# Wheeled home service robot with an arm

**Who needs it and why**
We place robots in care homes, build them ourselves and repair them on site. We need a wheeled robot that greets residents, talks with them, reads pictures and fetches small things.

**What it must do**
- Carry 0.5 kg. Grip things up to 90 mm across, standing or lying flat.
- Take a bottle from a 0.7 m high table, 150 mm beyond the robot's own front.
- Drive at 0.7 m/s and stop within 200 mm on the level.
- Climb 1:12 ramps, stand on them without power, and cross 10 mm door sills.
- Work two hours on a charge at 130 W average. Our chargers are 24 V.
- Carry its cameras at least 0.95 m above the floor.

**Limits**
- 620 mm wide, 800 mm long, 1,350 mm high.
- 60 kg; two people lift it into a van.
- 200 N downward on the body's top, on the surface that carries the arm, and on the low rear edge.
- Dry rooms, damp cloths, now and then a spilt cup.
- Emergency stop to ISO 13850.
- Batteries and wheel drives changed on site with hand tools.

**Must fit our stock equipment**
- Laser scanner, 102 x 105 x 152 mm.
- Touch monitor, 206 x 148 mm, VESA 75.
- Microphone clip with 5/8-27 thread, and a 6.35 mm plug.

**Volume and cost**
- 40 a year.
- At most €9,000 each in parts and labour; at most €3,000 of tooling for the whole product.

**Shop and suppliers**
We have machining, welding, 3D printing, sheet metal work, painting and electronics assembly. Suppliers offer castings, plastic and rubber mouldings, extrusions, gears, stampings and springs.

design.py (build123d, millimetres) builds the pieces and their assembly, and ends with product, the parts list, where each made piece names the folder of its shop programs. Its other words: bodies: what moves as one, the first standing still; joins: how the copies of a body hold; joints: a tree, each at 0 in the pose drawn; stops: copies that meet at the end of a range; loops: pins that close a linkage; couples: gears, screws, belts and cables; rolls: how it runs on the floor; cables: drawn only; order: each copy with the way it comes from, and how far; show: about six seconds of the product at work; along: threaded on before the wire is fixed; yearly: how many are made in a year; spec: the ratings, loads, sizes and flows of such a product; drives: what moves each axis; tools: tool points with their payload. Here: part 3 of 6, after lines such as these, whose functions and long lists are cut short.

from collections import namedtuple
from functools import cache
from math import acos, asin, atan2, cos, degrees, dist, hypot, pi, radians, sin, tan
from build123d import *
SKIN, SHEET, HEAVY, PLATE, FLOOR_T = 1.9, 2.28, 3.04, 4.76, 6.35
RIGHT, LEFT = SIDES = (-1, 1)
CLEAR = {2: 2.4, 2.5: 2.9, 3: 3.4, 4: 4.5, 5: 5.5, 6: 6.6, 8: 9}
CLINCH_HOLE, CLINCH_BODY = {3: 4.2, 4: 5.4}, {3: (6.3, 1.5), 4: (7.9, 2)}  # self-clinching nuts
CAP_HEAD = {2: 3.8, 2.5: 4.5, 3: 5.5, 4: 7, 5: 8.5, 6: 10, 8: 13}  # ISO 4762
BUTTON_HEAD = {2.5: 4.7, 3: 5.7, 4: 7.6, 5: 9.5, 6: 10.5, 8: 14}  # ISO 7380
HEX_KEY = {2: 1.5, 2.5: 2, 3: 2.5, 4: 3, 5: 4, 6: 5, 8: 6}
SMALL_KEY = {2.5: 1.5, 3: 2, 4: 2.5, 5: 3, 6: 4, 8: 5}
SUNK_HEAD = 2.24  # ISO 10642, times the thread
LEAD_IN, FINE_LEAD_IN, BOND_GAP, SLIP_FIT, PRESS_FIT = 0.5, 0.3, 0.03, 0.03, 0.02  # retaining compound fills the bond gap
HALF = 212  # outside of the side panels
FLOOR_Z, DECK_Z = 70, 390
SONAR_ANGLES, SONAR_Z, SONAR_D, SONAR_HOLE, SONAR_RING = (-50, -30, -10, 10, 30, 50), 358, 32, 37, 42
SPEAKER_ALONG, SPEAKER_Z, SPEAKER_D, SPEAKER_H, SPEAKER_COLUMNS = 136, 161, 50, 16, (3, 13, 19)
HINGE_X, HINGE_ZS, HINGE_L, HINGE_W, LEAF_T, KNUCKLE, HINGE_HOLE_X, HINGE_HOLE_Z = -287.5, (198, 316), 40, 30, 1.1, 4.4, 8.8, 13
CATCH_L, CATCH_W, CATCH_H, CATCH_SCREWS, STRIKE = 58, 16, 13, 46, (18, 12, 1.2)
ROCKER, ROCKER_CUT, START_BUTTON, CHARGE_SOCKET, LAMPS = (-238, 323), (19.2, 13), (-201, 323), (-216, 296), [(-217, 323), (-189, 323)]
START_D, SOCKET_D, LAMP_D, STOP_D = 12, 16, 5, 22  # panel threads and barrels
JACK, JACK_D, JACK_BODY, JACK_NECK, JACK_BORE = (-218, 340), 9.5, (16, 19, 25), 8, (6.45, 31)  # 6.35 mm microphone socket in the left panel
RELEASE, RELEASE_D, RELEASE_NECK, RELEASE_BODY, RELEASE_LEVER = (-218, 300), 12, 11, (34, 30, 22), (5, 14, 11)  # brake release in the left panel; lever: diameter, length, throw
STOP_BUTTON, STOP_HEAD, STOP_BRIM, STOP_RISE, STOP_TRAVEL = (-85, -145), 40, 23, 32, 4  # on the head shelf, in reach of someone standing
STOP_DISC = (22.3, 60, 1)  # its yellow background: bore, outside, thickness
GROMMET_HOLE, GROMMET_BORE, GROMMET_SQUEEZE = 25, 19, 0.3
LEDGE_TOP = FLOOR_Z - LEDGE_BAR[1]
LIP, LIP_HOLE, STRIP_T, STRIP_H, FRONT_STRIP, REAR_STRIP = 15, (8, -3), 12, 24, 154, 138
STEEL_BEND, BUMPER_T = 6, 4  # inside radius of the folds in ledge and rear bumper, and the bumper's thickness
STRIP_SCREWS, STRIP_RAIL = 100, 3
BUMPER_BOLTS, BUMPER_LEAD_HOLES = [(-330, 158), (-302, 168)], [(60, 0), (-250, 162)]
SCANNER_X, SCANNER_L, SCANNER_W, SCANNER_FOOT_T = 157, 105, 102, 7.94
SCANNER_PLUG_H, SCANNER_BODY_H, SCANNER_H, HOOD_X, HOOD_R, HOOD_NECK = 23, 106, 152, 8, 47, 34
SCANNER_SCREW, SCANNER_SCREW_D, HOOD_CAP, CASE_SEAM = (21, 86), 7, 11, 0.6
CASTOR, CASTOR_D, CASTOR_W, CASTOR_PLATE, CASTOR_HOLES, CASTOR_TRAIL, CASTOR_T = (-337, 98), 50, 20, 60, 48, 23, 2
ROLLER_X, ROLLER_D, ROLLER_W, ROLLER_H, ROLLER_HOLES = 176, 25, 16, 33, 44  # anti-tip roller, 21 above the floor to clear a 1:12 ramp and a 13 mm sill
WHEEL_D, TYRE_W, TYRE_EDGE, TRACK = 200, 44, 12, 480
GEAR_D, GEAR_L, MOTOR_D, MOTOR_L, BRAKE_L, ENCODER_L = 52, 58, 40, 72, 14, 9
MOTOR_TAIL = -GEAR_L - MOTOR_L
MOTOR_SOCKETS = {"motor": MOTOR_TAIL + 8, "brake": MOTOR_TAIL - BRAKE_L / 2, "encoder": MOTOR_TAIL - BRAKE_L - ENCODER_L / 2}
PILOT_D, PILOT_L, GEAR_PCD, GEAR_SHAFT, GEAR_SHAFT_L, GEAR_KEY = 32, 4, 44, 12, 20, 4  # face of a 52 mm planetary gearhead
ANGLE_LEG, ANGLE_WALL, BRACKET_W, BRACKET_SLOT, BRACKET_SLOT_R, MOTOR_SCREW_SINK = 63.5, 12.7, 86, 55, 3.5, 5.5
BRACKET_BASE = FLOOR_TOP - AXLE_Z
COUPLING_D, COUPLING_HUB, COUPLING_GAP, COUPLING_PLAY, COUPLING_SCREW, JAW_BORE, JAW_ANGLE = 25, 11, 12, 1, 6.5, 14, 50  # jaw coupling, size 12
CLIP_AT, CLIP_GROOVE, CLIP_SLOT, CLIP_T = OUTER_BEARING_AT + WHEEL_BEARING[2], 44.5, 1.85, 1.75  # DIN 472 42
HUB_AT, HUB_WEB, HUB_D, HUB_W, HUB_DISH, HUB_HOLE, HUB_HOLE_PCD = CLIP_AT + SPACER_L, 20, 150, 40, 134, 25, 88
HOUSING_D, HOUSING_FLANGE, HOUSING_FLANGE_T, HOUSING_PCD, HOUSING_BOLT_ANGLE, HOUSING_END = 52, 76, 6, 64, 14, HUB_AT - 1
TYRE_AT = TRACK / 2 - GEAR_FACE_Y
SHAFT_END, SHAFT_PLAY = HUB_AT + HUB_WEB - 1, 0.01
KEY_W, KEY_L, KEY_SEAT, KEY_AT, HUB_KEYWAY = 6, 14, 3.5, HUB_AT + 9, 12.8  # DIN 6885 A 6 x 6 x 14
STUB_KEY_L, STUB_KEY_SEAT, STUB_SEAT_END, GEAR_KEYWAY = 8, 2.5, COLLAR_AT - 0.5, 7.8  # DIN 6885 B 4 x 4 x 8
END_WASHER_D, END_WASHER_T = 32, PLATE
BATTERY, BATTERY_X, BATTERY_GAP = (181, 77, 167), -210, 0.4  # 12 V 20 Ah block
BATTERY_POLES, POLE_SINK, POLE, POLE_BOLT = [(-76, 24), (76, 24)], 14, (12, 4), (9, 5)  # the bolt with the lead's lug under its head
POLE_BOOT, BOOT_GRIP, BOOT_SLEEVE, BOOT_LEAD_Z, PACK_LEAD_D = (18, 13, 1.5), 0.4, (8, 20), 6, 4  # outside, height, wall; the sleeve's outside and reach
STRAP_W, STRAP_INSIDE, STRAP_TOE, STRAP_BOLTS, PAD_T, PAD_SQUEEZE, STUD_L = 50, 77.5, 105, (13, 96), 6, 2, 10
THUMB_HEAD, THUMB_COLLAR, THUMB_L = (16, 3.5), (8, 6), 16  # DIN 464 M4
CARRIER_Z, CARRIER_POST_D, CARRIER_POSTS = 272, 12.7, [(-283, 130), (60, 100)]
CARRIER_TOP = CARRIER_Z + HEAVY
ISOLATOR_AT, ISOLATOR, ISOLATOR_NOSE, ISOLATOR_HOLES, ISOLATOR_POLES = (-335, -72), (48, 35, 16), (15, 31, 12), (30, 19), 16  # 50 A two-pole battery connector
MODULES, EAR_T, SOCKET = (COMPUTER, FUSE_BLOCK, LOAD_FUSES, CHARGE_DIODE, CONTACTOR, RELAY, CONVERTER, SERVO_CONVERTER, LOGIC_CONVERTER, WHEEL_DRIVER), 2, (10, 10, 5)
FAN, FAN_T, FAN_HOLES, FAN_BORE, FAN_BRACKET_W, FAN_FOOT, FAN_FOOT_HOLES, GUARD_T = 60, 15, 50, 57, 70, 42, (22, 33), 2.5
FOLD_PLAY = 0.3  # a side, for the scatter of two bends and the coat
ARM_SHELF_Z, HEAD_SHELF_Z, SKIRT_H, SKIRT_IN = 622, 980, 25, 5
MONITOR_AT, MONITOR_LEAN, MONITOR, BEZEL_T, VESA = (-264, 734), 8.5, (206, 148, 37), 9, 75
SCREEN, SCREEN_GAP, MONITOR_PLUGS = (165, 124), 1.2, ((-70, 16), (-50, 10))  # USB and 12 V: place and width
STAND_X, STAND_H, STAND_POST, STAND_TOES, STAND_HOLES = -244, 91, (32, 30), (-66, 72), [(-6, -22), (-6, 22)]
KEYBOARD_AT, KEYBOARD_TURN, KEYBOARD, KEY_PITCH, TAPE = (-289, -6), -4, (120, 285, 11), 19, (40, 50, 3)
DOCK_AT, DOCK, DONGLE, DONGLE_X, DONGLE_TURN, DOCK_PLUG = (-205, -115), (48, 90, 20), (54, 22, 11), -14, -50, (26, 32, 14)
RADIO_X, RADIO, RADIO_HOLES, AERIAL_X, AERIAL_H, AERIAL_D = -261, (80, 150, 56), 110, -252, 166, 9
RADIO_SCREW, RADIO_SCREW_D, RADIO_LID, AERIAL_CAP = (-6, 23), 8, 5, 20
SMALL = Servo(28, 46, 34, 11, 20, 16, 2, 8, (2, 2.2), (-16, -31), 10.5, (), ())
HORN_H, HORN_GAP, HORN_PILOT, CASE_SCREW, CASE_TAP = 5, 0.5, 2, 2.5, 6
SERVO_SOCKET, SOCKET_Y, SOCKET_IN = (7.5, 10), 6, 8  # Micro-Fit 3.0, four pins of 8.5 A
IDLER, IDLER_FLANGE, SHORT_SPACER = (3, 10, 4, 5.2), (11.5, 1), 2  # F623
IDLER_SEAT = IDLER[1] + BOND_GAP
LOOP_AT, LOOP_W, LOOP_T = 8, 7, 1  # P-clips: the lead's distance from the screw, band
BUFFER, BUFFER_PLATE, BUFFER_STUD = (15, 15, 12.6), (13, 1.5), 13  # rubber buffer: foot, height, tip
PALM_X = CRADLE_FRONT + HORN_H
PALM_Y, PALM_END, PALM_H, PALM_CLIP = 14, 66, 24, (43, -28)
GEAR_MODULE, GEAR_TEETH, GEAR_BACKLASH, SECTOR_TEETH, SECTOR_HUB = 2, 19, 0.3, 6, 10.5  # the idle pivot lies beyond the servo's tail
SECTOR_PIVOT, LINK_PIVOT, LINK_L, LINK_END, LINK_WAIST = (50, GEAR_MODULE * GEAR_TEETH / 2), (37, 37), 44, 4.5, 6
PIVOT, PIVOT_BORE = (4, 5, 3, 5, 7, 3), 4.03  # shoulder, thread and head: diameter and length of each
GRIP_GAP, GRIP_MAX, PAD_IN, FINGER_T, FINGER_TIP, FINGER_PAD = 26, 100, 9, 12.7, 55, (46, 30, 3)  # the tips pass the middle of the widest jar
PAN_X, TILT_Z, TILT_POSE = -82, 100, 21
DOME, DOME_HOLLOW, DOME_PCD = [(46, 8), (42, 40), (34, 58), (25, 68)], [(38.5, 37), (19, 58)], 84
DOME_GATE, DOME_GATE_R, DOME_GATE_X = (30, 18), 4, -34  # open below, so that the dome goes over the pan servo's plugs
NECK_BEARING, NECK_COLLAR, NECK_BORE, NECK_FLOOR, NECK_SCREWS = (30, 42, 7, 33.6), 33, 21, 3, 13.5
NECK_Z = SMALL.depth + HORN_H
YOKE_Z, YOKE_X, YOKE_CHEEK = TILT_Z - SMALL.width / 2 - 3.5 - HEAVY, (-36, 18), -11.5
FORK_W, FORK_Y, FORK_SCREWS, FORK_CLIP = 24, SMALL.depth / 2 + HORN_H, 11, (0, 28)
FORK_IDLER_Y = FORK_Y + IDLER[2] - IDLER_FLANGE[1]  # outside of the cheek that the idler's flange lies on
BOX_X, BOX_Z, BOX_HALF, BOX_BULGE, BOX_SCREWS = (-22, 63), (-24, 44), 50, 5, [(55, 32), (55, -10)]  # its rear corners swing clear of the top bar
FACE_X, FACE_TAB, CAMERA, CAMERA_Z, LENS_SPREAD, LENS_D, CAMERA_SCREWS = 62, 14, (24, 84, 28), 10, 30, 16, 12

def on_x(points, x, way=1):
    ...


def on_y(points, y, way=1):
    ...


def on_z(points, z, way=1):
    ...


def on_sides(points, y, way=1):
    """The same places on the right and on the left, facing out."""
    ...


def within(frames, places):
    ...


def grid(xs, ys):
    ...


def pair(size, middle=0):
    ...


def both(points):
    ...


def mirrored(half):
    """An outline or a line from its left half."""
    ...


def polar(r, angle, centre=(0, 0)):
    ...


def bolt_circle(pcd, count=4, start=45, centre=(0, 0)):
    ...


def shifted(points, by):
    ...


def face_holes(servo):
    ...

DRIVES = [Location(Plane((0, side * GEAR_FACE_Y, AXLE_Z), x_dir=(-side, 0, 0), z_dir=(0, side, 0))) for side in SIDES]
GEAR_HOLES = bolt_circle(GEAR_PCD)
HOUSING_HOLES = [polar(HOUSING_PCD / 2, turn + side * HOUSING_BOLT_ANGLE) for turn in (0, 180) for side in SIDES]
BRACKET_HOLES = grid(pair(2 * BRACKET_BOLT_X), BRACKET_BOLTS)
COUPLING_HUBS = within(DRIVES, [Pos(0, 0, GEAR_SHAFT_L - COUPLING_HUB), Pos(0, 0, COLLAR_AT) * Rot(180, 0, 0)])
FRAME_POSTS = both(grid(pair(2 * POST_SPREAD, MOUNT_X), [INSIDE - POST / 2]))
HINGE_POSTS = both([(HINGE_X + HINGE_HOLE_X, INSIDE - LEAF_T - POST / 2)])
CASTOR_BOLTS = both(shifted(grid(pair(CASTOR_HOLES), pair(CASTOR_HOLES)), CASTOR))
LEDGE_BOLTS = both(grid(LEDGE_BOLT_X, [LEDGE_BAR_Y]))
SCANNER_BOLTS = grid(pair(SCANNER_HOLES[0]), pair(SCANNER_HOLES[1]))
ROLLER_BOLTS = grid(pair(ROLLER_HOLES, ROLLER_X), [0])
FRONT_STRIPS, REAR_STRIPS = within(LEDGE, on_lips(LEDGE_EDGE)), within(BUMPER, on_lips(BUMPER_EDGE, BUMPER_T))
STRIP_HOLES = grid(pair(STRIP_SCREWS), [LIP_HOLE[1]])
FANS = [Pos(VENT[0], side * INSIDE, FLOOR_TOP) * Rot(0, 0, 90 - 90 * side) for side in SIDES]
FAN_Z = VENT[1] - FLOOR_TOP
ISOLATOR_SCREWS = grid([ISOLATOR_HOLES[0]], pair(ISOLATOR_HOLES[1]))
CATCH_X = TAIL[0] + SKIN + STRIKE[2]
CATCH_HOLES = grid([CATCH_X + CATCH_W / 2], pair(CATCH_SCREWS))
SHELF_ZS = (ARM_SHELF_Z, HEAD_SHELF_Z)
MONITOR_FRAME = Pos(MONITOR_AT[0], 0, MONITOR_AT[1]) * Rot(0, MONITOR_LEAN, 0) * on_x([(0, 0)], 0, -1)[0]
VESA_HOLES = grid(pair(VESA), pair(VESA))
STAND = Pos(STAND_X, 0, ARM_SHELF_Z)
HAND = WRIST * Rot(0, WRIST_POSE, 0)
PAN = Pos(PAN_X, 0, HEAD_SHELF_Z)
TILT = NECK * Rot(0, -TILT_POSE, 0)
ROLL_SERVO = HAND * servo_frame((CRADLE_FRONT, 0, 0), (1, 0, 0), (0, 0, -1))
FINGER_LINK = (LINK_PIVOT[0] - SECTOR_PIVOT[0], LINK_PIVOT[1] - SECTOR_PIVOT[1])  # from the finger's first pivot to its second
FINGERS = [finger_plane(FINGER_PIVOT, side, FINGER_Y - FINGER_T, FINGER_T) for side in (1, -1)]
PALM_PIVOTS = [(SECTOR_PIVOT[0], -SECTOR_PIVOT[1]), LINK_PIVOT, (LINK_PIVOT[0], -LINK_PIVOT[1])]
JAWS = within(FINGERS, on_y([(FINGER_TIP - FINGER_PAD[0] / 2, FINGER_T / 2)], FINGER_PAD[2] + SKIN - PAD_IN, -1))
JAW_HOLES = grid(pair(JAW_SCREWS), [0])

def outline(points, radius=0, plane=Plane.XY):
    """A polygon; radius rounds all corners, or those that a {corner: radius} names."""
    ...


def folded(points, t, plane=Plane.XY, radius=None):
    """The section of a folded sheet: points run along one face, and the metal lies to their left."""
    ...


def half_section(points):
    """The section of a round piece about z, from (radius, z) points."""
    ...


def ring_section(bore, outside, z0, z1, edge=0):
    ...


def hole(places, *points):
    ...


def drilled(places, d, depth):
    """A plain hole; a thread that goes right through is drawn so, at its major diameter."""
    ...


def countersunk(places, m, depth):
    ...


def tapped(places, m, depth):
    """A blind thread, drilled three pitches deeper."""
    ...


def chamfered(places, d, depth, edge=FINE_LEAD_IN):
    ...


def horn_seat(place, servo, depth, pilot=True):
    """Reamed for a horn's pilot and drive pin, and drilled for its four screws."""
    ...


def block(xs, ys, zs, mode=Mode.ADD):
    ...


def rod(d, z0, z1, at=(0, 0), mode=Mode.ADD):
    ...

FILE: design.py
def make_palm():
    back, half, wing = PALM_Y + HEAVY, PALM_H / 2, LINK_PIVOT[1] + 6
    root = PALM_X + 2 * HEAVY
    with BuildPart() as palm:
        extrude(folded([(PALM_END, back), (PALM_X, back), (PALM_X, -half)], HEAVY), amount=half, both=True)
        plan = [(root + 1.5, wing), (LINK_PIVOT[0] + 7, wing), (PALM_END, SECTOR_PIVOT[1] + 10)]
        extrude(outline(mirrored(plan), 4, Plane.XZ.offset(-PALM_Y)), amount=HEAVY, dir=(0, 1, 0))
        horn_seat(HAND.inverse() * ROLL_SERVO * Pos(0, 0, HORN_H + HEAVY), SMALL, HEAVY)
        drilled(on_y([SECTOR_PIVOT], back), SMALL.horn + 1, HEAVY)
        drilled(on_y([(SECTOR_PIVOT[0] + y, SECTOR_PIVOT[1] + x) for x, y in face_holes(SMALL)], back), CLEAR[CASE_SCREW], HEAVY)
        drilled(on_y([*PALM_PIVOTS, PALM_CLIP], back), 3, HEAVY)
    return palm.part


def gear_tooth():
    """One involute tooth along x, pressure angle 20."""
    pitch = GEAR_MODULE * GEAR_TEETH / 2
    base, tip = pitch * cos(radians(20)), pitch + GEAR_MODULE
    involute = lambda r: degrees(tan(acos(base / r)) - acos(base / r))
    half = lambda r: degrees((pi * GEAR_MODULE - GEAR_BACKLASH) / 4 / pitch) + involute(pitch) - involute(r)
    flank = lambda side: [polar(r, side * half(r)) for r in (base, pitch + 0.2 * GEAR_MODULE, tip)]
    with BuildSketch() as tooth:
        with BuildLine():
            Polyline(flank(-1)[0], (0, 0), flank(1)[0])
            ThreePointArc(*flank(1))
            Line(flank(1)[2], flank(-1)[2])
            ThreePointArc(*flank(-1))
        make_face()
    return tooth.sketch


def gear_sector(offset):
    """A toothed sector with its lever along x; offset sets the teeth off the line of centres, in pitches."""
    step, root = 360 / GEAR_TEETH, GEAR_MODULE * (GEAR_TEETH / 2 - 1.25)
    first = -90 + (1 + offset) * step
    last = first - (SECTOR_TEETH - 1) * step
    with BuildSketch() as sketch:
        Circle(root)
        Polygon((0, 0), *[polar(2 * root, first + (last - first) * k / 4) for k in range(5)], align=None, mode=Mode.INTERSECT)
        Circle(SECTOR_HUB)
        for k in range(SECTOR_TEETH):
            add(Rot(0, 0, first - k * step) * gear_tooth())
        with Locations((LINK_L / 2, 0)):
            SlotCenterToCenter(LINK_L, 2 * LINK_END)
    return sketch.sketch


def make_drive_sector():
    with BuildPart() as sector:
        extrude(gear_sector(0.25), amount=PLATE, dir=(0, 0, 1))
        drilled(on_z([(LINK_L, 0)], PLATE), PIVOT_BORE, PLATE)
        horn_seat(Pos(0, 0, PLATE), SMALL, PLATE)
    return sector.part


def make_idle_sector():
    with BuildPart() as sector:
        extrude(gear_sector(-0.25), amount=PLATE, dir=(0, 0, 1))
        drilled(on_z([(0, 0), (LINK_L, 0)], PLATE), PIVOT_BORE, PLATE)
    return sector.part


@cache
def make_finger_link():
    with BuildPart() as link:
        with BuildSketch() as sketch:
            with Locations((0, 0), (LINK_L, 0)):
                Circle(LINK_END)
            Rectangle(LINK_L, LINK_WAIST, align=(Align.MIN, Align.CENTER))
            fillet([v for v in sketch.vertices() if abs(abs(v.Y) - LINK_WAIST / 2) < 0.01], 4)
        extrude(amount=PLATE)
        drilled(on_z([(0, 0), (LINK_L, 0)], PLATE), PIVOT_BORE, PLATE)
    return link.part


@cache
def make_finger():
    face, (x, y) = FINGER_PAD[2] + SKIN - PAD_IN, FINGER_LINK
    plan = [(-5, face), (FINGER_TIP, face), (FINGER_TIP, face + 9), (8, 9), (x + 1, y + 7), (x - 7, y + 1)]
    with BuildPart() as finger:
        extrude(outline(plan, {plan[0]: 4, plan[2]: 3, plan[3]: 12, plan[4]: 4, plan[5]: 4}), amount=FINGER_T, dir=(0, 0, 1))
        drilled(on_z([(0, 0), FINGER_LINK], FINGER_T), 3, FINGER_T)
        tapped(within(FINGERS[0].inverse() * JAWS[0], on_z(JAW_HOLES, 0)), 2.5, 5.5)
    return finger.part


@cache
def make_jaw():
    with BuildPart() as jaw:
        with BuildSketch():
            RectangleRounded(*FINGER_PAD[:2], 3)
        extrude(amount=SKIN)
        countersunk(on_z(JAW_HOLES, SKIN), 2.5, SKIN)
    return jaw.part


@cache
def make_finger_pad():
    with BuildPart() as pad:
        with BuildSketch():
            RectangleRounded(*FINGER_PAD[:2], 3)
        extrude(amount=FINGER_PAD[2])
    return pad.part


# ================================================================== head
def make_head_base():
    (foot, band), waist, shoulder, (crown, top) = DOME
    seat, floor, c = (NECK_BEARING[1] + BOND_GAP) / 2, top - NECK_BEARING[2], LEAD_IN
    with BuildPart() as base:
        with BuildSketch(Plane.XZ):
            with BuildLine():
                Polyline(waist, (foot, band), (foot, 0), (DOME_HOLLOW[0][0], 0), *DOME_HOLLOW, (DOME_HOLLOW[1][0], floor), (seat, floor), (seat, top - c), (seat + c, top), (crown, top))
                ThreePointArc((crown, top), shoulder, waist)
            make_face()
        revolve(axis=Axis.Z)
        tapped(on_z(bolt_circle(DOME_PCD, 3, 0), 0, -1), 3, 8)
        with BuildSketch(Plane.YZ.offset(DOME_GATE_X)):
            RectangleRounded(DOME_GATE[0], 2 * DOME_GATE[1], DOME_GATE_R)
        extrude(amount=-foot, mode=Mode.SUBTRACT)
    return base.part


def make_neck():
    r, collar, shoulder, top, c = (NECK_BEARING[0] - BOND_GAP) / 2, NECK_COLLAR / 2, DOME[-1][1] - NECK_Z, YOKE_Z - NECK_Z, LEAD_IN
    with BuildPart() as neck:
        revolve(half_section([(0, 0), (r - c, 0), (r, c), (r, shoulder), (collar, shoulder), (collar, top - c), (collar - c, top), (NECK_BORE / 2, top), (NECK_BORE / 2, NECK_FLOOR), (0, NECK_FLOOR)]), Axis.Z)
        horn_seat(Pos(0, 0, NECK_FLOOR), SMALL, NECK_FLOOR)
        tapped(on_z(grid(pair(2 * NECK_SCREWS), [0]), top), CASE_SCREW, 7)
    return neck.part


def make_neck_yoke():
    """An angle: the tilt servo lies against one cheek only."""
    y, top = SMALL.depth / 2 + HEAVY, TILT_Z - YOKE_Z + SMALL.width / 2 + 1
    half = y - 2 * HEAVY - 1
    with BuildPart() as yoke:
        extrude(folded([(-half, 0), (y, 0), (y, top)], HEAVY, Plane.YZ.offset(YOKE_X[0])), amount=YOKE_CHEEK - YOKE_X[0], dir=(1, 0, 0))
        tongue = [(x, half) for x in (YOKE_X[1], YOKE_CHEEK)]
        extrude(outline(mirrored(tongue), dict.fromkeys(both(tongue[:1]), 8)), amount=HEAVY, dir=(0, 0, 1))
        drilled(on_y(shifted(face_holes(SMALL), (0, TILT_Z - YOKE_Z)), y), CLEAR[CASE_SCREW], HEAVY)
        drilled(on_z(grid(pair(2 * NECK_SCREWS), [0]), HEAVY), CLEAR[CASE_SCREW], HEAVY)
    return yoke.part


def make_tilt_fork():
    y, top, half = FORK_Y + SHEET, BOX_Z[1] - SKIN, FORK_W / 2
    with BuildPart() as fork:
        extrude(folded([(y, -half), (y, top), (-FORK_IDLER_Y, top), (-FORK_IDLER_Y, -half)], SHEET, Plane.YZ), amount=half, both=True)
        with BuildSketch(Plane.XZ):
            Circle(half)
            Rectangle(FORK_W, top, align=(Align.CENTER, Align.MIN))
        extrude(amount=FORK_IDLER_Y, both=True, mode=Mode.INTERSECT)
        horn_seat(on_y([(0, 0)], y)[0], SMALL, SHEET)
        chamfered(on_y([(0, 0)], -FORK_IDLER_Y, -1), IDLER_SEAT, SHEET)
        drilled(on_z(grid([0], pair(2 * FORK_SCREWS)), top) + on_y([FORK_CLIP], y), CLINCH_HOLE[3], SHEET)
    return fork.part


def make_camera_box():
    (x0, x1), (z0, z1) = BOX_X, BOX_Z
    with BuildPart() as box:
        extrude(folded([(BOX_HALF, z0), (BOX_HALF, z1), (-BOX_HALF, z1), (-BOX_HALF, z0)], SKIN, Plane.YZ), amount=2 * x1, both=True)
        with BuildSketch(Plane.XZ) as side:
            with BuildLine():
                Polyline((x1, z1 - 2 * SKIN), (x1, z1), (x0, z1), (x0, z0), (x1, z0))
                ThreePointArc((x1, z0), (x1 + BOX_BULGE, (z0 + z1) / 2 - SKIN), (x1, z1 - 2 * SKIN))
            make_face()
            fillet(side.vertices().group_by(Axis.Y)[0], 4)
        extrude(amount=BOX_HALF, both=True, mode=Mode.INTERSECT)
        drilled(on_sides(BOX_SCREWS, BOX_HALF) + on_z(grid([0], pair(2 * FORK_SCREWS)), z1), CLEAR[3], SKIN)
    return box.part


def make_camera_face():
    y, back = BOX_HALF - SKIN - FOLD_PLAY, FACE_X - FACE_TAB
    with BuildPart() as face:
        extrude(folded([(back, -y), (FACE_X, -y), (FACE_X, y), (back, y)], SKIN, Plane.XY.offset(BOX_Z[0])), amount=BOX_Z[1] - BOX_Z[0] - 2 * SKIN, dir=(0, 0, 1))
        drilled(on_x(grid(pair(2 * LENS_SPREAD), [CAMERA_Z]), FACE_X), LENS_D + 1, SKIN)
        drilled(on_x(grid(pair(2 * CAMERA_SCREWS), [CAMERA_Z]), FACE_X), CLEAR[3], SKIN)
        drilled(on_sides(BOX_SCREWS, y), CLINCH_HOLE[3], SKIN)
    return face.part


# ================================================================== bought parts
def hex_socket(key, top, depth):
    with BuildSketch(Plane.XY.offset(top)) as socket:
        RegularPolygon(key / 2, 6, major_radius=False)
    extrude(socket.sketch, amount=-depth, mode=Mode.SUBTRACT)


@cache
def make_screw(standard, m, length):
    r, tip = m / 2, 0.1 * m
    shank = [(0, -length), (r - tip, -length), (r, tip - length)]
    with BuildPart() as screw:
        if standard == "ISO4762":
            head = CAP_HEAD[m] / 2
            revolve(half_section([*shank, (r, 0), (head, 0), (head, m - tip), (head - tip, m), (0, m)]), Axis.Z)
            hex_socket(HEX_KEY[m], m, 0.55 * m)
        elif standard == "ISO7380":
            head, high = BUTTON_HEAD[m] / 2, 0.55 * m
            with BuildSketch(Plane.XZ):
                with BuildLine():
                    Polyline((0.45 * head, high), (0, high), *shank, (r, 0), (head, 0), (head, 0.15 * high))
                    RadiusArc((head, 0.15 * high), (0.45 * head, high), -1.2 * head)
                make_face()
            revolve(axis=Axis.Z)
            hex_socket(SMALL_KEY[m], high, 0.35 * m)
        elif standard == "ISO4026":
            revolve(half_section([*shank, (r, 0), (0, 0)]), Axis.Z)
            hex_socket(m / 2, 0, 0.55 * m)
        else:
            head = SUNK_HEAD * r
            revolve(half_section([*shank, (r, r - head), (head, 0), (0, 0)]), Axis.Z)
            hex_socket(SMALL_KEY[m], 0, 0.4 * m)
    return screw.part


@cache
def make_nut(m, flats, high):
    with BuildPart() as nut:
        with BuildSketch():
            RegularPolygon(flats / 2, 6, major_radius=False)
            Circle(m / 2, mode=Mode.SUBTRACT)
        extrude(amount=high)
    return nut.part


@cache
def make_clinch_nut(m):
    shank, (body, high) = CLINCH_HOLE[m] / 2, CLINCH_BODY[m]
    with BuildPart() as nut:
        revolve(half_section([(m / 2, -0.9), (shank, -0.9), (shank, 0), (body / 2, 0), (body / 2, high), (m / 2, high)]), Axis.Z)
    return nut.part


@cache
def make_stud():
    with BuildPart() as stud:
        rod(4, 0, STUD_L)
        chamfer(stud.edges().sort_by(Axis.Z)[-1], LEAD_IN)
    return stud.part


@cache
def make_thumb_screw():
    (head, high), (collar, rise) = THUMB_HEAD, THUMB_COLLAR
    with BuildPart() as screw:
        rod(head, rise, rise + high)
        chamfer(screw.edges().filter_by(GeomType.CIRCLE), LEAD_IN)
        rod(collar, 0, rise)
        rod(4, -THUMB_L, 0)
    return screw.part


@cache
def make_buffer_stud():
    with BuildPart() as stud:
        rod(BUFFER_PLATE[0], 0, BUFFER_PLATE[1])
        rod(4, -BUFFER_STUD, 0)
    return stud.part


@cache
def make_buffer():
    foot, high, tip = BUFFER
    with BuildPart() as buffer:
        revolve(outline([(0, 0), (foot / 2, 0), (tip / 2, high), (0, high)], {(tip / 2, high): 1.5}, Plane.XZ), Axis.Z)
        rod(BUFFER_PLATE[0], 0, BUFFER_PLATE[1], mode=Mode.SUBTRACT)
    return buffer.part


@cache
def make_p_clip(d):
    """The screw is on z, and the lead runs along x."""
    r = d / 2 + LOOP_T
    with BuildPart() as clip:
        with BuildSketch(Plane.YZ):
            Polygon((-4, 0), (LOOP_AT, 0), (LOOP_AT, 2 * LOOP_T), (-4, 2 * LOOP_T), align=None)
            with Locations((LOOP_AT, r)):
                Circle(r)
                Circle(d / 2, mode=Mode.SUBTRACT)
        extrude(amount=LOOP_W / 2, both=True)
        drilled(on_z([(0, 0)], 2 * LOOP_T), 3.2, 2 * LOOP_T)
    return clip.part


@cache
def make_standoff(m, flats, high, stud):
    with BuildPart() as standoff:
        with BuildSketch():
            RegularPolygon(flats / 2, 6, major_radius=False)
        extrude(amount=high)
        rod(m, -stud, 0)
        drilled(on_z([(0, 0)], high), m, min(3 * m, high - 3))
    return standoff.part


@cache
def make_sleeve(bore, outside, length):
    with BuildPart() as sleeve:
        revolve(ring_section(bore, outside, 0, length), Axis.Z)
    return sleeve.part


@cache
def make_pin(d, length, tap=0):
    with BuildPart() as pin:
        rod(d, 0, length)
        chamfer(pin.edges().filter_by(GeomType.CIRCLE), 0.1 * d)
        if tap:
            drilled(on_z([(0, 0)], 0, -1), 4, tap)
    return pin.part


@cache
def make_shoulder_screw(size):
    d, long, m, thread, head, high = size
    r = d / 2 - 0.01
    with BuildPart() as screw:
        revolve(half_section([(0, -thread), (m / 2, -thread), (m / 2, 0), (r, 0), (r, long), (head / 2, long), (head / 2, long + high), (0, long + high)]), Axis.Z)
        hex_socket(SMALL_KEY[m], long + high, high / 2)
    return screw.part


@cache
def make_inner_ring(size):
    return make_sleeve(size[0], size[3], size[2])


@cache
def make_outer_ring(size):
    """With its balls and seals, which lie a little under the faces."""
    _, outside, wide, inner = size
    r, land, R = inner / 2 + 0.05, (3 * outside + 2 * inner) / 10, outside / 2
    with BuildPart() as ring:
        revolve(half_section([(r, 0.3), (land, 0.3), (land, 0), (R, 0), (R, wide), (land, wide), (land, wide - 0.3), (r, wide - 0.3)]), Axis.Z)
    return ring.part

@cache
def make_idler_ring():
    with BuildPart() as ring:
        add(make_outer_ring(IDLER))
        revolve(ring_section(IDLER[1] - 1, IDLER_FLANGE[0], IDLER[2] - IDLER_FLANGE[1], IDLER[2]), Axis.Z)
    return ring.part


@cache
def make_circlip():
    r = CLIP_GROOVE / 2
    with BuildPart() as clip:
        with BuildSketch():
            Circle(r)
            with Locations((0, -0.8)):
                Circle(r - 3.3, mode=Mode.SUBTRACT)
            with Locations(*grid(pair(12), [3.6 - r])):
                Circle(2.6)
                Circle(1.25, mode=Mode.SUBTRACT)
            Rectangle(7.1, 2 * r, align=(Align.CENTER, Align.MAX), mode=Mode.SUBTRACT)
            Circle(r, mode=Mode.INTERSECT)
        extrude(amount=CLIP_T)
    return clip.part


@cache
def make_key():
    with BuildPart() as key:
        with BuildSketch(Plane.YZ):
            SlotOverall(KEY_L, KEY_W, rotation=90)
        extrude(amount=KEY_W)
    return key.part


@cache
def make_grommet(hole_d, bore, rim, panel):
    with BuildPart() as grommet:
        revolve(half_section([(bore / 2, 2), (rim / 2 - 1, 2), (rim / 2, 1), (rim / 2, 0), (hole_d / 2, 0), (hole_d / 2, -panel), (hole_d / 2 + 1.2, -panel), (hole_d / 2, -panel - 2), (bore / 2, -panel - 2)]), Axis.Z)
    return grommet.part


def make_entry_grommet(leads):
    """Slit, so that it goes over finished leads; the plate's hole squeezes it, and it grips each lead in a hole of its own."""
    with BuildPart() as grommet:
        add(make_grommet(GROMMET_HOLE + GROMMET_SQUEEZE, GROMMET_BORE, GROMMET_HOLE + 5, PLATE))
        rod(GROMMET_BORE + 1, -PLATE - 2, 2)
        for d, x, y in leads:
            drilled(on_z([(x, y)], 2), d, PLATE + 4)
    return grommet.part


@cache
def make_stub_key():
    with BuildPart() as key:
        block((0, GEAR_KEY), pair(GEAR_KEY), (-STUB_KEY_L, 0))
    return key.part


def coupling_sectors(middles, angle):
    """Sectors of the coupling's ring, about the angles given."""
    with BuildSketch() as sectors:
        for middle in middles:
            Polygon((0, 0), *[polar(COUPLING_D, a) for a in pair(angle, middle)], align=None)
        Circle(COUPLING_D / 2, mode=Mode.INTERSECT)
    return sectors.sketch


@cache
def make_coupling_hub():
    with BuildPart() as hub:
        extrude(coupling_sectors((45, 225), JAW_ANGLE), amount=COUPLING_HUB + COUPLING_GAP - COUPLING_PLAY, dir=(0, 0, 1))
        rod(JAW_BORE, 0, COUPLING_HUB + COUPLING_GAP, mode=Mode.SUBTRACT)
        revolve(ring_section(GEAR_SHAFT + 2 * SHAFT_PLAY, COUPLING_D, 0, COUPLING_HUB), Axis.Z)
        block((0, GEAR_KEYWAY), pair(GEAR_KEY), (0, COUPLING_HUB), Mode.SUBTRACT)
        drilled(on_x([(0, COUPLING_SCREW)], -COUPLING_D / 2, -1), 4, COUPLING_D / 2)
    return hub.part


@cache
def make_spider():
    with BuildPart() as spider:
        rod(JAW_BORE - 0.5, 0, COUPLING_GAP)
        extrude(Pos(0, 0, COUPLING_PLAY) * coupling_sectors((0, 90, 180, 270), 89.5 - JAW_ANGLE), amount=COUPLING_GAP - 2 * COUPLING_PLAY, dir=(0, 0, 1))
    return spider.part


@cache
def make_gearmotor():
    """Gearhead, motor, brake and encoder, one behind the other."""
    brake = MOTOR_TAIL - BRAKE_L
    with BuildPart() as motor:
        rod(GEAR_D, -GEAR_L, 0)
        rod(PILOT_D - 0.02, 0, PILOT_L)
        rod(MOTOR_D, MOTOR_TAIL, -GEAR_L)
        rod(MOTOR_D - 2, brake, MOTOR_TAIL)
        rod(MOTOR_D - 4, brake - ENCODER_L, brake)
        for z in MOTOR_SOCKETS.values():
            block(pair(12), (0, MOTOR_D / 2 + 5), pair(8, z))
        drilled(on_z([(0, 0)], PILOT_L), GEAR_SHAFT + 0.06, 24)
        drilled(on_z(GEAR_HOLES, 0), 5, 11)
    return motor.part


@cache
def make_gearmotor_shaft():
    with BuildPart() as shaft:
        revolve(half_section([(0, -19.9), (GEAR_SHAFT / 2, -19.9), (GEAR_SHAFT / 2, GEAR_SHAFT_L - 1), (GEAR_SHAFT / 2 - 1, GEAR_SHAFT_L), (0, GEAR_SHAFT_L)]), Axis.Z)
        block((0, GEAR_KEYWAY - 0.3), pair(GEAR_KEY - 0.02), (PILOT_L + 4, GEAR_SHAFT_L - 2))
    return shaft.part


@cache
def make_tyre():
    section = grid((HUB_D / 2 + 0.05, WHEEL_D / 2), pair(TYRE_W, TYRE_AT))
    with BuildPart() as tyre:
        revolve(outline([section[k] for k in (0, 2, 3, 1)], {section[0]: 1.5, section[1]: 1.5, section[2]: TYRE_EDGE, section[3]: TYRE_EDGE}, Plane.XZ), Axis.Z)
    return tyre.part


@cache
def make_castor_plate():
    with BuildPart() as plate:
        with BuildSketch():
            RectangleRounded(CASTOR_PLATE, CASTOR_PLATE, 5)
        extrude(amount=-CASTOR_T)
        drilled(on_z(grid(pair(CASTOR_HOLES), pair(CASTOR_HOLES)), 0), 6.2, CASTOR_T)
        revolve(half_section([(0, -2), (15, -2), (18, -5.9), (4, -5.9), (4, -12.1), (6, -12.1), (4, -14), (0, -14)]), Axis.Z)  # race and king pin
    return plate.part


def wheel_fork(top, axle, inside, crown):
    """The pressed fork of a small wheel, with its axle bolt."""
    y = inside / 2 + CASTOR_T
    extrude(folded([(y, axle[1] - 10), (y, top), (-y, top), (-y, axle[1] - 10)], CASTOR_T, Plane.YZ), amount=60, both=True)
    with BuildSketch(Plane.XZ) as side:
        Polygon((-crown, top), (-crown, top - 6), polar(7, 170, axle), polar(7, 350, axle), (crown, top - 6), (crown, top), align=None)
        with Locations(axle):
            Circle(7.5)
    extrude(side.sketch, amount=y, both=True, mode=Mode.INTERSECT)
    with Locations(on_y([axle], 0)[0]):
        Cylinder(3, 2 * y + 6)


@cache
def make_castor_fork():
    with BuildPart() as fork:
        wheel_fork(-10, (-CASTOR_TRAIL, CASTOR_D / 2 - FLOOR_Z), CASTOR_W + 5, 20)
        revolve(half_section([(4.05, -10), (20, -10), (18, -6), (4.05, -6)]), Axis.Z)
        drilled(on_z([(0, 0)], -6), 8.1, 6)
    return fork.part


@cache
def make_small_wheel(d, wide):
    r, half = d / 2, wide / 2
    with BuildPart() as wheel:
        revolve(outline([(3.1, -half - 2.3), (7, -half - 2.3), (7, -half), (r, -half), (r, half), (7, half), (7, half + 2.3), (3.1, half + 2.3)], {(r, -half): 3, (r, half): 3}, Plane.XZ), Axis.Z)
    return wheel.part


def make_roller_fork():
    with BuildPart() as fork:
        wheel_fork(-CASTOR_T, (0, ROLLER_D / 2 - ROLLER_H), ROLLER_W + 5, 15)
        block(pair(ROLLER_HOLES + 12), pair(ROLLER_W + 12), (-CASTOR_T, 0))
        drilled(on_z(grid(pair(ROLLER_HOLES), [0]), 0), CLEAR[4], CASTOR_T)
    return fork.part


@cache
def make_bumper_strip(length):
    with BuildPart() as strip:
        face = grid(pair(STRIP_H), [STRIP_T])
        extrude(outline([(-STRIP_H / 2, 0), (STRIP_H / 2, 0), *face[::-1]], dict.fromkeys(face, 4), Plane.YZ), amount=length / 2, both=True)
        rod(LIP_HOLE[0] - 0.2, -HEAVY - 1, 0, (0, LIP_HOLE[1]))  # moulded outlet of its lead
        hole(on_z(STRIP_HOLES, STRIP_T), (3.25, 0), (3.25, STRIP_RAIL - STRIP_T), (CLEAR[3] / 2, STRIP_RAIL - STRIP_T), (CLEAR[3] / 2, -STRIP_T), (0, -STRIP_T))
    return strip.part


@cache
def make_hinge_leaf(way, outer):
    """The leaf toward way along x; outer: it has the pin and the outer knuckles."""
    step, axis = HINGE_L / 5, on_y([(0, KNUCKLE / 2)], 0)[0]
    with BuildPart() as leaf:
        block((way * (KNUCKLE / 2 + 0.2), way * HINGE_W / 2), pair(HINGE_L), (0, LEAF_T))
        for k in (-2, 0, 2) if outer else (-1, 1):
            block((0, way * KNUCKLE), pair(step - 0.1, k * step), (0, LEAF_T))
            with Locations(axis * Pos(0, 0, k * step)):
                Cylinder(KNUCKLE / 2, step - 0.1)
        with Locations(axis):
            Cylinder(1.1 if outer else 1.15, HINGE_L - 0.1, mode=Mode.ADD if outer else Mode.SUBTRACT)
        drilled(on_z(grid([way * HINGE_HOLE_X], pair(2 * HINGE_HOLE_Z)), LEAF_T), 3.3, LEAF_T)
    return leaf.part


def make_catch():
    with BuildPart() as catch:
        block((0, CATCH_W), pair(CATCH_L), (-3.5, 0))
        block((0, CATCH_W), pair(CATCH_SCREWS - 10), (-CATCH_H, 0))
        drilled(on_z(shifted(CATCH_HOLES, (-CATCH_X, 0)), 0), CLEAR[3], 3.5)
    return catch.part


@cache
def make_pad(size):
    with BuildPart() as pad:
        block(pair(size[0]), pair(size[1]), (0, size[2]))
    return pad.part


@cache
def make_sonar():
    with BuildPart() as sonar:
        revolve(half_section([(0, 0), (SONAR_D / 2 - 3, 0), (SONAR_D / 2 - 2, 1.2), (SONAR_D / 2, 1.2), (SONAR_D / 2, -16), (0, -16)]), Axis.Z)
        block(pair(22), pair(8), (-21, -16))  # two sockets
    return sonar.part


@cache
def make_speaker():
    r = SPEAKER_D / 2
    with BuildPart() as speaker:
        revolve(half_section([(0, 5), (7, 6), (r - 3, 1), (r - 3, 0), (r, 0), (r, 3), (15, 9), (15, SPEAKER_H), (0, SPEAKER_H)]), Axis.Z)
    return speaker.part


@cache
def make_fan():
    with BuildPart() as fan:
        with BuildSketch():
            RectangleRounded(FAN, FAN, 4)
            Circle(FAN_BORE / 2, mode=Mode.SUBTRACT)
        extrude(amount=FAN_T)
        rod(29, 0, FAN_T - 1)
        with PolarLocations(FAN_BORE / 4 + 3, 3):  # struts
            Box(FAN_BORE / 2 - 4, 3, 2.4, align=(Align.CENTER, Align.CENTER, Align.MIN))
        with Locations((0, 0, 8.5)):
            with PolarLocations(20, 7):  # blades
                Box(14, 12, 1, rotation=(40, 0, 0))
        drilled(on_z(grid(pair(FAN_HOLES), pair(FAN_HOLES)), FAN_T), 4.3, FAN_T)
    return fan.part


@cache
def make_fan_guard():
    with BuildPart() as guard:
        with BuildSketch():
            for r in range(FAN // 2 - 1, 5, -6):
                Circle(r)
                Circle(r - GUARD_T, mode=Mode.SUBTRACT)
            for turn in (45, -45):
                Rectangle(hypot(FAN_HOLES, FAN_HOLES), GUARD_T, rotation=turn)
            with GridLocations(FAN_HOLES, FAN_HOLES, 2, 2):
                Circle(4)
                Circle(CLEAR[4] / 2, mode=Mode.SUBTRACT)
        extrude(amount=GUARD_T)
    return guard.part


@cache
def make_battery():
    long, wide, high = BATTERY
    seat = high - POLE_SINK + POLE[1]
    with BuildPart() as battery:
        with BuildSketch():
            RectangleRounded(long, wide, 4)
        extrude(amount=high)
        for x, y in BATTERY_POLES:
            block(pair(30, x), pair(30, y), (high - POLE_SINK, high), Mode.SUBTRACT)
            rod(POLE[0], high - POLE_SINK, seat, (x, y))
            rod(POLE_BOLT[0], seat, seat + POLE_BOLT[1], (x, y))
    return battery.part


@cache
def make_pole_boot():
    """Its lip grips the pole, its cap covers lug and bolt, and its sleeve the crimp."""
    (outside, high, wall), (sleeve, reach) = POLE_BOOT, BOOT_SLEEVE
    r, lip, along_lead = outside / 2, (POLE[0] - BOOT_GRIP) / 2, on_x([(0, BOOT_LEAD_Z)], reach)
    with BuildPart() as boot:
        revolve(outline([(0, 0), (r, 0), (r, high), (0, high)], {(r, high): 3}, Plane.XZ), Axis.Z)
        with Locations(*along_lead):
            Cylinder(sleeve / 2, reach, align=(Align.CENTER, Align.CENTER, Align.MAX))
        revolve(half_section([(0, 0), (lip, 0), (lip, 2 * wall), (r - wall, 2 * wall), (r - wall, high - wall), (0, high - wall)]), Axis.Z, mode=Mode.SUBTRACT)
        drilled(along_lead, PACK_LEAD_D, reach)
    return boot.part


def make_module(module, fins=0):
    """A cased unit with two ears, keyed sockets on top and cooling fins between them."""
    long, wide, high = module.size
    with BuildPart() as unit:
        block(pair(long - 8), pair(module.ear), (0, EAR_T))
        with BuildSketch():
            RectangleRounded(long, wide, 3)
        extrude(amount=high)
        for k in range(fins):
            block(pair(long - 40), pair(2, (k - (fins - 1) / 2) * (wide - 8) / (fins - 1)), (high, high + 4))
        for x, y in module.sockets:
            block(pair(SOCKET[0], x), pair(SOCKET[1], y), (high, high + SOCKET[2]))
        drilled(on_z(module.holes, EAR_T), CLEAR[4], EAR_T)
    return unit.part


def make_battery_socket():
    (long, wide, high), nose = ISOLATOR, ISOLATOR_NOSE
    with BuildPart() as housing:
        block((0, long), pair(wide), (0, high))
        block((0, nose[0]), pair(nose[1]), pair(nose[2], high / 2), Mode.SUBTRACT)
        drilled(on_z(ISOLATOR_SCREWS, high), CLEAR[3], high)
    return housing.part


def make_battery_plug():
    (long, wide, high), nose = ISOLATOR, ISOLATOR_NOSE
    with BuildPart() as housing:
        block((nose[0] - long, 0), pair(wide), (0, high))
        block((0, nose[0]), pair(nose[1] + 2 * PRESS_FIT), pair(nose[2], high / 2))
    return housing.part


def make_jack():
    wide, high, deep = JACK_BODY
    with BuildPart() as jack:
        block(pair(wide), pair(high), (-deep, 0))
        rod(JACK_D, 0, JACK_NECK)
        drilled(on_z([(0, 0)], JACK_NECK), *JACK_BORE)
    return jack.part


def make_release_switch():
    """As it stands in use: lever down, brakes on the board."""
    (wide, high, deep), (d, long, throw) = RELEASE_BODY, RELEASE_LEVER
    with BuildPart() as switch:
        block(pair(wide), pair(high), (-deep, 0))
        rod(RELEASE_D, 0, RELEASE_NECK)
        with Locations(Pos(0, 0, RELEASE_NECK - d / 2) * Rot(-throw, 0, 0)):
            Cylinder(d / 2, long + d / 2, align=(Align.CENTER, Align.CENTER, Align.MIN))
    return switch.part


def case_screw_heads(places, d):
    """The heads of the screws that shut a bought unit's case."""
    with Locations(*places):
        Cone(d / 2, d / 2 - 1, 1.2, align=(Align.CENTER, Align.CENTER, Align.MIN))
    drilled(within(places, [Pos(0, 0, 1.2)]), d / 2.5, 1)


def make_scanner_base():
    with BuildPart() as base:
        with BuildSketch():
            RectangleRounded(SCANNER_L, SCANNER_W, 8)
        extrude(amount=SCANNER_PLUG_H)
        drilled(on_z(SCANNER_BOLTS, 0, -1), 5, 8)
    return base.part


def make_scanner_body():
    with BuildPart() as body:
        with BuildSketch(Plane.XY.offset(SCANNER_PLUG_H)):
            RectangleRounded(SCANNER_L, SCANNER_W, 8)
        extrude(amount=SCANNER_BODY_H - SCANNER_PLUG_H)
        chamfer(body.edges().group_by(Axis.Z)[-1], 3)
        case_screw_heads(on_sides([SCANNER_SCREW], SCANNER_W / 2), SCANNER_SCREW_D)
    return body.part


def make_scanner_hood():
    brim = SCANNER_H - HOOD_CAP
    with BuildPart() as hood:
        revolve(outline([(0, SCANNER_BODY_H), (HOOD_NECK, SCANNER_BODY_H), (HOOD_R, brim), (HOOD_R, SCANNER_H), (0, SCANNER_H)], {(HOOD_R, SCANNER_H): 5}, Plane.XZ), Axis.Z)
        revolve(ring_section(2 * (HOOD_R - CASE_SEAM), 2 * HOOD_R + 1, brim, brim + CASE_SEAM), Axis.Z, mode=Mode.SUBTRACT)
        block((4 - SCANNER_L / 2 - HOOD_X, 0), pair(44), (SCANNER_BODY_H, SCANNER_H))  # the pillar that carries the cap
    return hood.part


def make_rocker_switch():
    with BuildPart() as switch:
        block(pair(21), pair(15), (0, 2))
        block(pair(ROCKER_CUT[0] - 0.1), pair(ROCKER_CUT[1] - 0.1), (-12.5, 0))
        extrude(outline([(-7.5, 2), (7.5, 2), (7.5, 2.5), (0, 3), (-7.5, 5.5)], plane=Plane.XZ), amount=5, both=True)
        for way in SIDES:  # snap lugs and tabs
            block((way * 9, way * (ROCKER_CUT[0] / 2 + 0.5)), pair(4), (-5, -SKIN))
            block(pair(0.8, way * 3.5), pair(4.8), (-20, -12.5))
    return switch.part


@cache
def make_panel_unit(barrel, head, high, deep, well=0):
    """A button or socket that goes through a round hole."""
    with BuildPart() as unit:
        revolve(half_section([(0, -deep), (barrel / 2, -deep), (barrel / 2, 0), (head / 2, 0), (head / 2, high - 0.8), (head / 2 - 0.8, high), (0, high)]), Axis.Z)
        if well:
            drilled(on_z([(0, 0)], high), barrel - 2.8, well)
            for at in bolt_circle(7.6, 3, 90):
                rod(2, high - well, high - 3, at)
    return unit.part


@cache
def make_lamp():
    r = LAMP_D / 2 - 0.03
    with BuildPart() as lamp:
        revolve(half_section([(0, -12), (r, -12), (r, -SKIN - 2), (r + 0.35, -SKIN), (r, -SKIN), (r, 0), (r + 0.6, 0), (r + 0.6, 1.2), (r - 0.4, 2), (0, 2)]), Axis.Z)
        block(pair(1), pair(2 * LAMP_D), (-8, -0.5), Mode.SUBTRACT)  # lets the barb close
    return lamp.part


def make_stop_body():
    with BuildPart() as body:
        revolve(half_section([(0, -18), (STOP_D / 2, -18), (STOP_D / 2, 0), (14.75, 0), (14.75, 8), (9.1, 8), (9.1, -8 - STOP_TRAVEL), (0, -8 - STOP_TRAVEL)]), Axis.Z)
        revolve(ring_section(18, 20.2, -4 - STOP_TRAVEL, -2), Axis.Z, mode=Mode.SUBTRACT)
    return body.part


def make_stop_head():
    r, brim = STOP_HEAD / 2, STOP_BRIM
    with BuildPart() as head:
        revolve(outline([(0, -4), (10, -4), (10, -2), (9, -2), (9, brim), (r, brim), (r, STOP_RISE - 3), (0, STOP_RISE)], {(r, STOP_RISE - 3): 5}, Plane.XZ), Axis.Z)
    return head.part


def make_stop_contacts():
    with BuildPart() as contacts:
        block(pair(28), pair(30), (-42, -18))
    return contacts.part


def make_monitor():
    wide, high, deep = MONITOR
    with BuildPart() as monitor:
        with BuildSketch():
            RectangleRounded(wide, high, 8)
        extrude(amount=deep - BEZEL_T)
        fillet(monitor.edges().group_by(Axis.Z)[0], 6)
        for x, plug_w in MONITOR_PLUGS:
            block(pair(plug_w, x), (0, high / 2 + 14), pair(11, 14))
        drilled(on_z(VESA_HOLES, 0, -1), 4, 8)  # VESA 75
    return monitor.part


def make_bezel():
    wide, high, deep = MONITOR
    with BuildPart() as bezel:
        with BuildSketch(Plane.XY.offset(deep - BEZEL_T)):
            RectangleRounded(wide, high, 8)
            Rectangle(*SCREEN, mode=Mode.SUBTRACT)
        extrude(amount=BEZEL_T)
    return bezel.part


def make_monitor_stand():
    (long, wide), toe = STAND_POST, STAND_TOES
    with BuildPart() as stand:
        foot = [(long / 2, 14), (24, 30), (-4, 42), (toe[0], toe[1] + 8), (toe[0] - 3, toe[1] - 8), (-26, 10)]
        extrude(outline(mirrored(foot), 4), amount=4, dir=(0, 0, 1))
        extrude(outline([(-long / 2 - 8, 4), (long / 2, 4), (long / 2 - 2, 18), (-long / 2, 18)], plane=Plane.XZ), amount=wide, both=True)
        crown = grid(pair(long), [STAND_H])
        extrude(outline([(-long / 2, 4), (long / 2, 4), *crown[::-1]], dict.fromkeys(crown, 12), Plane.XZ), amount=wide / 2, both=True)
        with Locations(on_y([(0, STAND_H - long / 2)], 0)[0]):  # tilt bolt
            Cylinder(6, wide + 6)
        with Locations(STAND.inverse() * MONITOR_FRAME):
            with Locations((0, 0, -1)):
                Box(VESA + 14, VESA + 14, 2)
            with Locations((0, 30, -9)):  # tilt lug
                Box(wide - 10, 16, 16)
        drilled(within(STAND.inverse() * MONITOR_FRAME, on_z(VESA_HOLES, 0)), CLEAR[4], 2)
        drilled(on_z(STAND_HOLES, 0, -1), 4, 8)
    return stand.part


def make_keyboard():
    with BuildPart() as keyboard:
        with BuildSketch():
            RectangleRounded(*KEYBOARD[:2], 8)
        extrude(amount=KEYBOARD[2])
        fillet(keyboard.edges().group_by(Axis.Z)[-1], 2)
    return keyboard.part


def make_keys():
    with BuildPart() as keys:
        block(pair(KEYBOARD[0] - 8), pair(KEYBOARD[1] - 14), (0, 1))
        with GridLocations(KEY_PITCH - 1, KEY_PITCH, 6, 14):
            Box(KEY_PITCH - 4, KEY_PITCH - 3, 4, align=(Align.CENTER, Align.CENTER, Align.MIN))
    return keys.part


def make_dock():
    long, wide, high = DOCK
    with BuildPart() as dock:
        with BuildSketch():
            RectangleRounded(long, wide, 5)
        extrude(amount=high)
        block(pair(12, DONGLE_X), pair(20, -wide / 2), pair(4.5, high / 2 - 2), Mode.SUBTRACT)  # USB A
        block(pair(12, long / 2), pair(17), pair(8, high / 2), Mode.SUBTRACT)
    return dock.part


def make_dongle():
    long, wide, high = DONGLE
    with BuildPart() as dongle:
        block(pair(12.04), (-8, 10), pair(4.5))
        with BuildSketch():
            with Locations(Pos(0, -wide / 2 - 2) * Rot(0, 0, DONGLE_TURN) * Pos(long / 2 - 7, 0)):
                RectangleRounded(long, wide, 5)
        extrude(amount=high / 2, both=True)
    return dongle.part


def make_dock_plug():
    with BuildPart() as plug:
        block((-6, 0), pair(17.04), pair(8))
        extrude(outline(mirrored([(DOCK_PLUG[0], 7), (DOCK_PLUG[0] - 10, DOCK_PLUG[1] / 2), (0, DOCK_PLUG[1] / 2)]), 2), amount=DOCK_PLUG[2] / 2, both=True)
    return plug.part


def make_radio():
    long, wide, high = RADIO
    with BuildPart() as radio:
        with BuildSketch():
            RectangleRounded(long, wide, 4)
        extrude(amount=high)
        fillet(radio.edges().group_by(Axis.Z)[-1], 2)
        with BuildSketch(Plane.XY.offset(high - RADIO_LID)):  # the lid's seam
            Rectangle(long, wide)
            RectangleRounded(long - 2 * CASE_SEAM, wide - 2 * CASE_SEAM, 4 - CASE_SEAM, mode=Mode.SUBTRACT)
        extrude(amount=CASE_SEAM, mode=Mode.SUBTRACT)
        case_screw_heads(on_sides([RADIO_SCREW], wide / 2), RADIO_SCREW_D)
        rod(6.35, high, high + 8, (AERIAL_X - RADIO_X, 0))  # SMA socket
        drilled(on_z(grid([0], pair(RADIO_HOLES)), 0, -1), 4, 8)
    return radio.part


def make_aerial():
    r, cap = AERIAL_D / 2, AERIAL_H - AERIAL_CAP
    with BuildPart() as aerial:
        revolve(half_section([(3.175, 0), (r + 1, 0), (r + 1, 30), (r, 32), (r - 1.3, cap), (r - 0.7, cap), (r - 1, AERIAL_H - 2), (r - 2.5, AERIAL_H), (0, AERIAL_H), (0, 9), (3.175, 9)]), Axis.Z)
    return aerial.part


def make_camera():
    deep, wide, high = CAMERA
    with BuildPart() as camera:
        with BuildSketch():
            RectangleRounded(wide, high, 4)
        extrude(amount=-deep)
        for x in pair(2 * LENS_SPREAD):
            rod(LENS_D, 0, 6, (x, 0))
        drilled(on_z(grid(pair(2 * LENS_SPREAD), [0]), 6), LENS_D - 4, 2)
        drilled(on_z(grid(pair(2 * CAMERA_SCREWS), [0]), 0), 3, 6)
    return camera.part


@cache
def make_servo(servo):
    """Case with motor, gear train, encoder and driver: the horn is on +z, the tail with two bus sockets on -x."""
    tail = servo.nose - servo.length
    with BuildPart() as case:
        block((tail, servo.nose), pair(servo.width), (-servo.depth, 0))
        chamfer(case.edges().filter_by(Axis.Z), 2)
        drilled(on_z([(0, 0)], 0), 10.06, 12)
        drilled(on_z(face_holes(servo), 0) + on_z(face_holes(servo), -servo.depth, -1) + on_sides(grid(servo.side_x, servo.side_z), servo.width / 2), CASE_SCREW, CASE_TAP)
        drilled(on_z([(0, 0)], -servo.depth, -1), 3, CASE_TAP)
        for y in pair(2 * SOCKET_Y):
            block((tail, tail + 1.5), pair(SERVO_SOCKET[0], y), pair(SERVO_SOCKET[1], SOCKET_IN - servo.depth), Mode.SUBTRACT)
    return case.part


@cache
def make_horn(servo):
    """The pilot centres a link. The drive pin takes its torque, and sets it to the encoder's zero."""
    with BuildPart() as horn:
        rod(servo.horn, HORN_GAP, HORN_H)
        rod(10, -11.95, HORN_GAP)
        for d, high, x in ((servo.pilot, HORN_PILOT, 0), (*servo.pin, servo.pcd / 2)):
            rod(d, HORN_H, HORN_H + high, (x, 0))
            chamfer(horn.edges(Select.LAST).filter_by(GeomType.CIRCLE).sort_by(Axis.Z)[-1], FINE_LEAD_IN)
        drilled(on_z(bolt_circle(servo.pcd), HORN_H), servo.screw, HORN_H - HORN_GAP)
    return horn.part


# ================================================================== screws: standard, thread, length, places
# The screws of drives, castors, arm and head, and all that have a plain nut, go in with medium threadlocker.
CAP, BUTTON, SUNK, GRUB = "ISO4762", "ISO7380", "ISO10642", "ISO4026"


def horn_screws(horns, servo, grip):
    return within(horns, on_z(bolt_circle(servo.pcd), HORN_H + grip))


def case_screws(frame, servo, front=None, back=None):
    return within(frame, (on_z(face_holes(servo), front) if front else []) + (on_z(face_holes(servo), -servo.depth - back, -1) if back else []))


SHELF_UNDER = [z - PLATE for z in SHELF_ZS]
FAN_FRAMES = within(FANS, on_y([(0, FAN_Z)], -HEAVY, -1))
SWITCH_FACE = lambda points, depth=0: on_y(points, depth - HALF - SKIN, -1)
STOP = Pos(*STOP_BUTTON, HEAD_SHELF_Z + STOP_DISC[2])
DOME_WASHERS = within(PAN, on_z(bolt_circle(DOME_PCD, 3, 0), -PLATE, -1))
CAMERA_FRAME = TILT * on_x([(0, CAMERA_Z)], FACE_X - SKIN)[0]
SCREWS = {
    "Post screw": (SUNK, 6, 20, on_z(FRAME_POSTS + HINGE_POSTS, FLOOR_Z, -1)),
    "Carrier foot screw": (SUNK, 4, 16, on_z(both(CARRIER_POSTS), FLOOR_Z, -1)),
    "Carrier screw": (BUTTON, 4, 12, on_z(both(CARRIER_POSTS), CARRIER_TOP)),
    "Castor bolt": (BUTTON, 6, 8, on_z(CASTOR_BOLTS, FLOOR_Z - CASTOR_T, -1)),
    "Bumper bolt": (BUTTON, 6, 10, on_z(both(BUMPER_BOLTS), FLOOR_Z - BUMPER_T, -1)),
    "Ledge bolt": (CAP, 6, 25, on_z(LEDGE_BOLTS, LEDGE_TOP - HEAVY, -1)),
    "Roller screw": (BUTTON, 4, 8, on_z(ROLLER_BOLTS, LEDGE_TOP - HEAVY - CASTOR_T, -1)),
    "Scanner screw": (CAP, 5, 16, on_z(shifted(SCANNER_BOLTS, (SCANNER_X, 0)), LEDGE_TOP - HEAVY, -1)),
    "Front strip screw": (BUTTON, 3, 6, within(FRONT_STRIPS, on_z(STRIP_HOLES, STRIP_RAIL))),
    "Rear strip screw": (BUTTON, 3, 6, within(REAR_STRIPS, on_z(STRIP_HOLES, STRIP_RAIL))),
    "Bracket bolt": (CAP, 6, 16, within(DRIVES, on_y(BRACKET_HOLES, BRACKET_BASE - FLOOR_T, -1))),
    "Coupling screw": (GRUB, 4, 6, within(COUPLING_HUBS, on_x([(0, COUPLING_SCREW)], -GEAR_SHAFT / 2 - 6, -1))),
    "Motor screw": (CAP, 5, 16, within(DRIVES, on_z(GEAR_HOLES, ANGLE_WALL - MOTOR_SCREW_SINK))),
    "Housing screw": (CAP, 5, 16, within(DRIVES, on_z(HOUSING_HOLES, ANGLE_WALL + HOUSING_FLANGE_T))),
    "Wheel screw": (BUTTON, 8, 20, within(DRIVES, [Pos(0, 0, HUB_AT + HUB_WEB + END_WASHER_T)])),
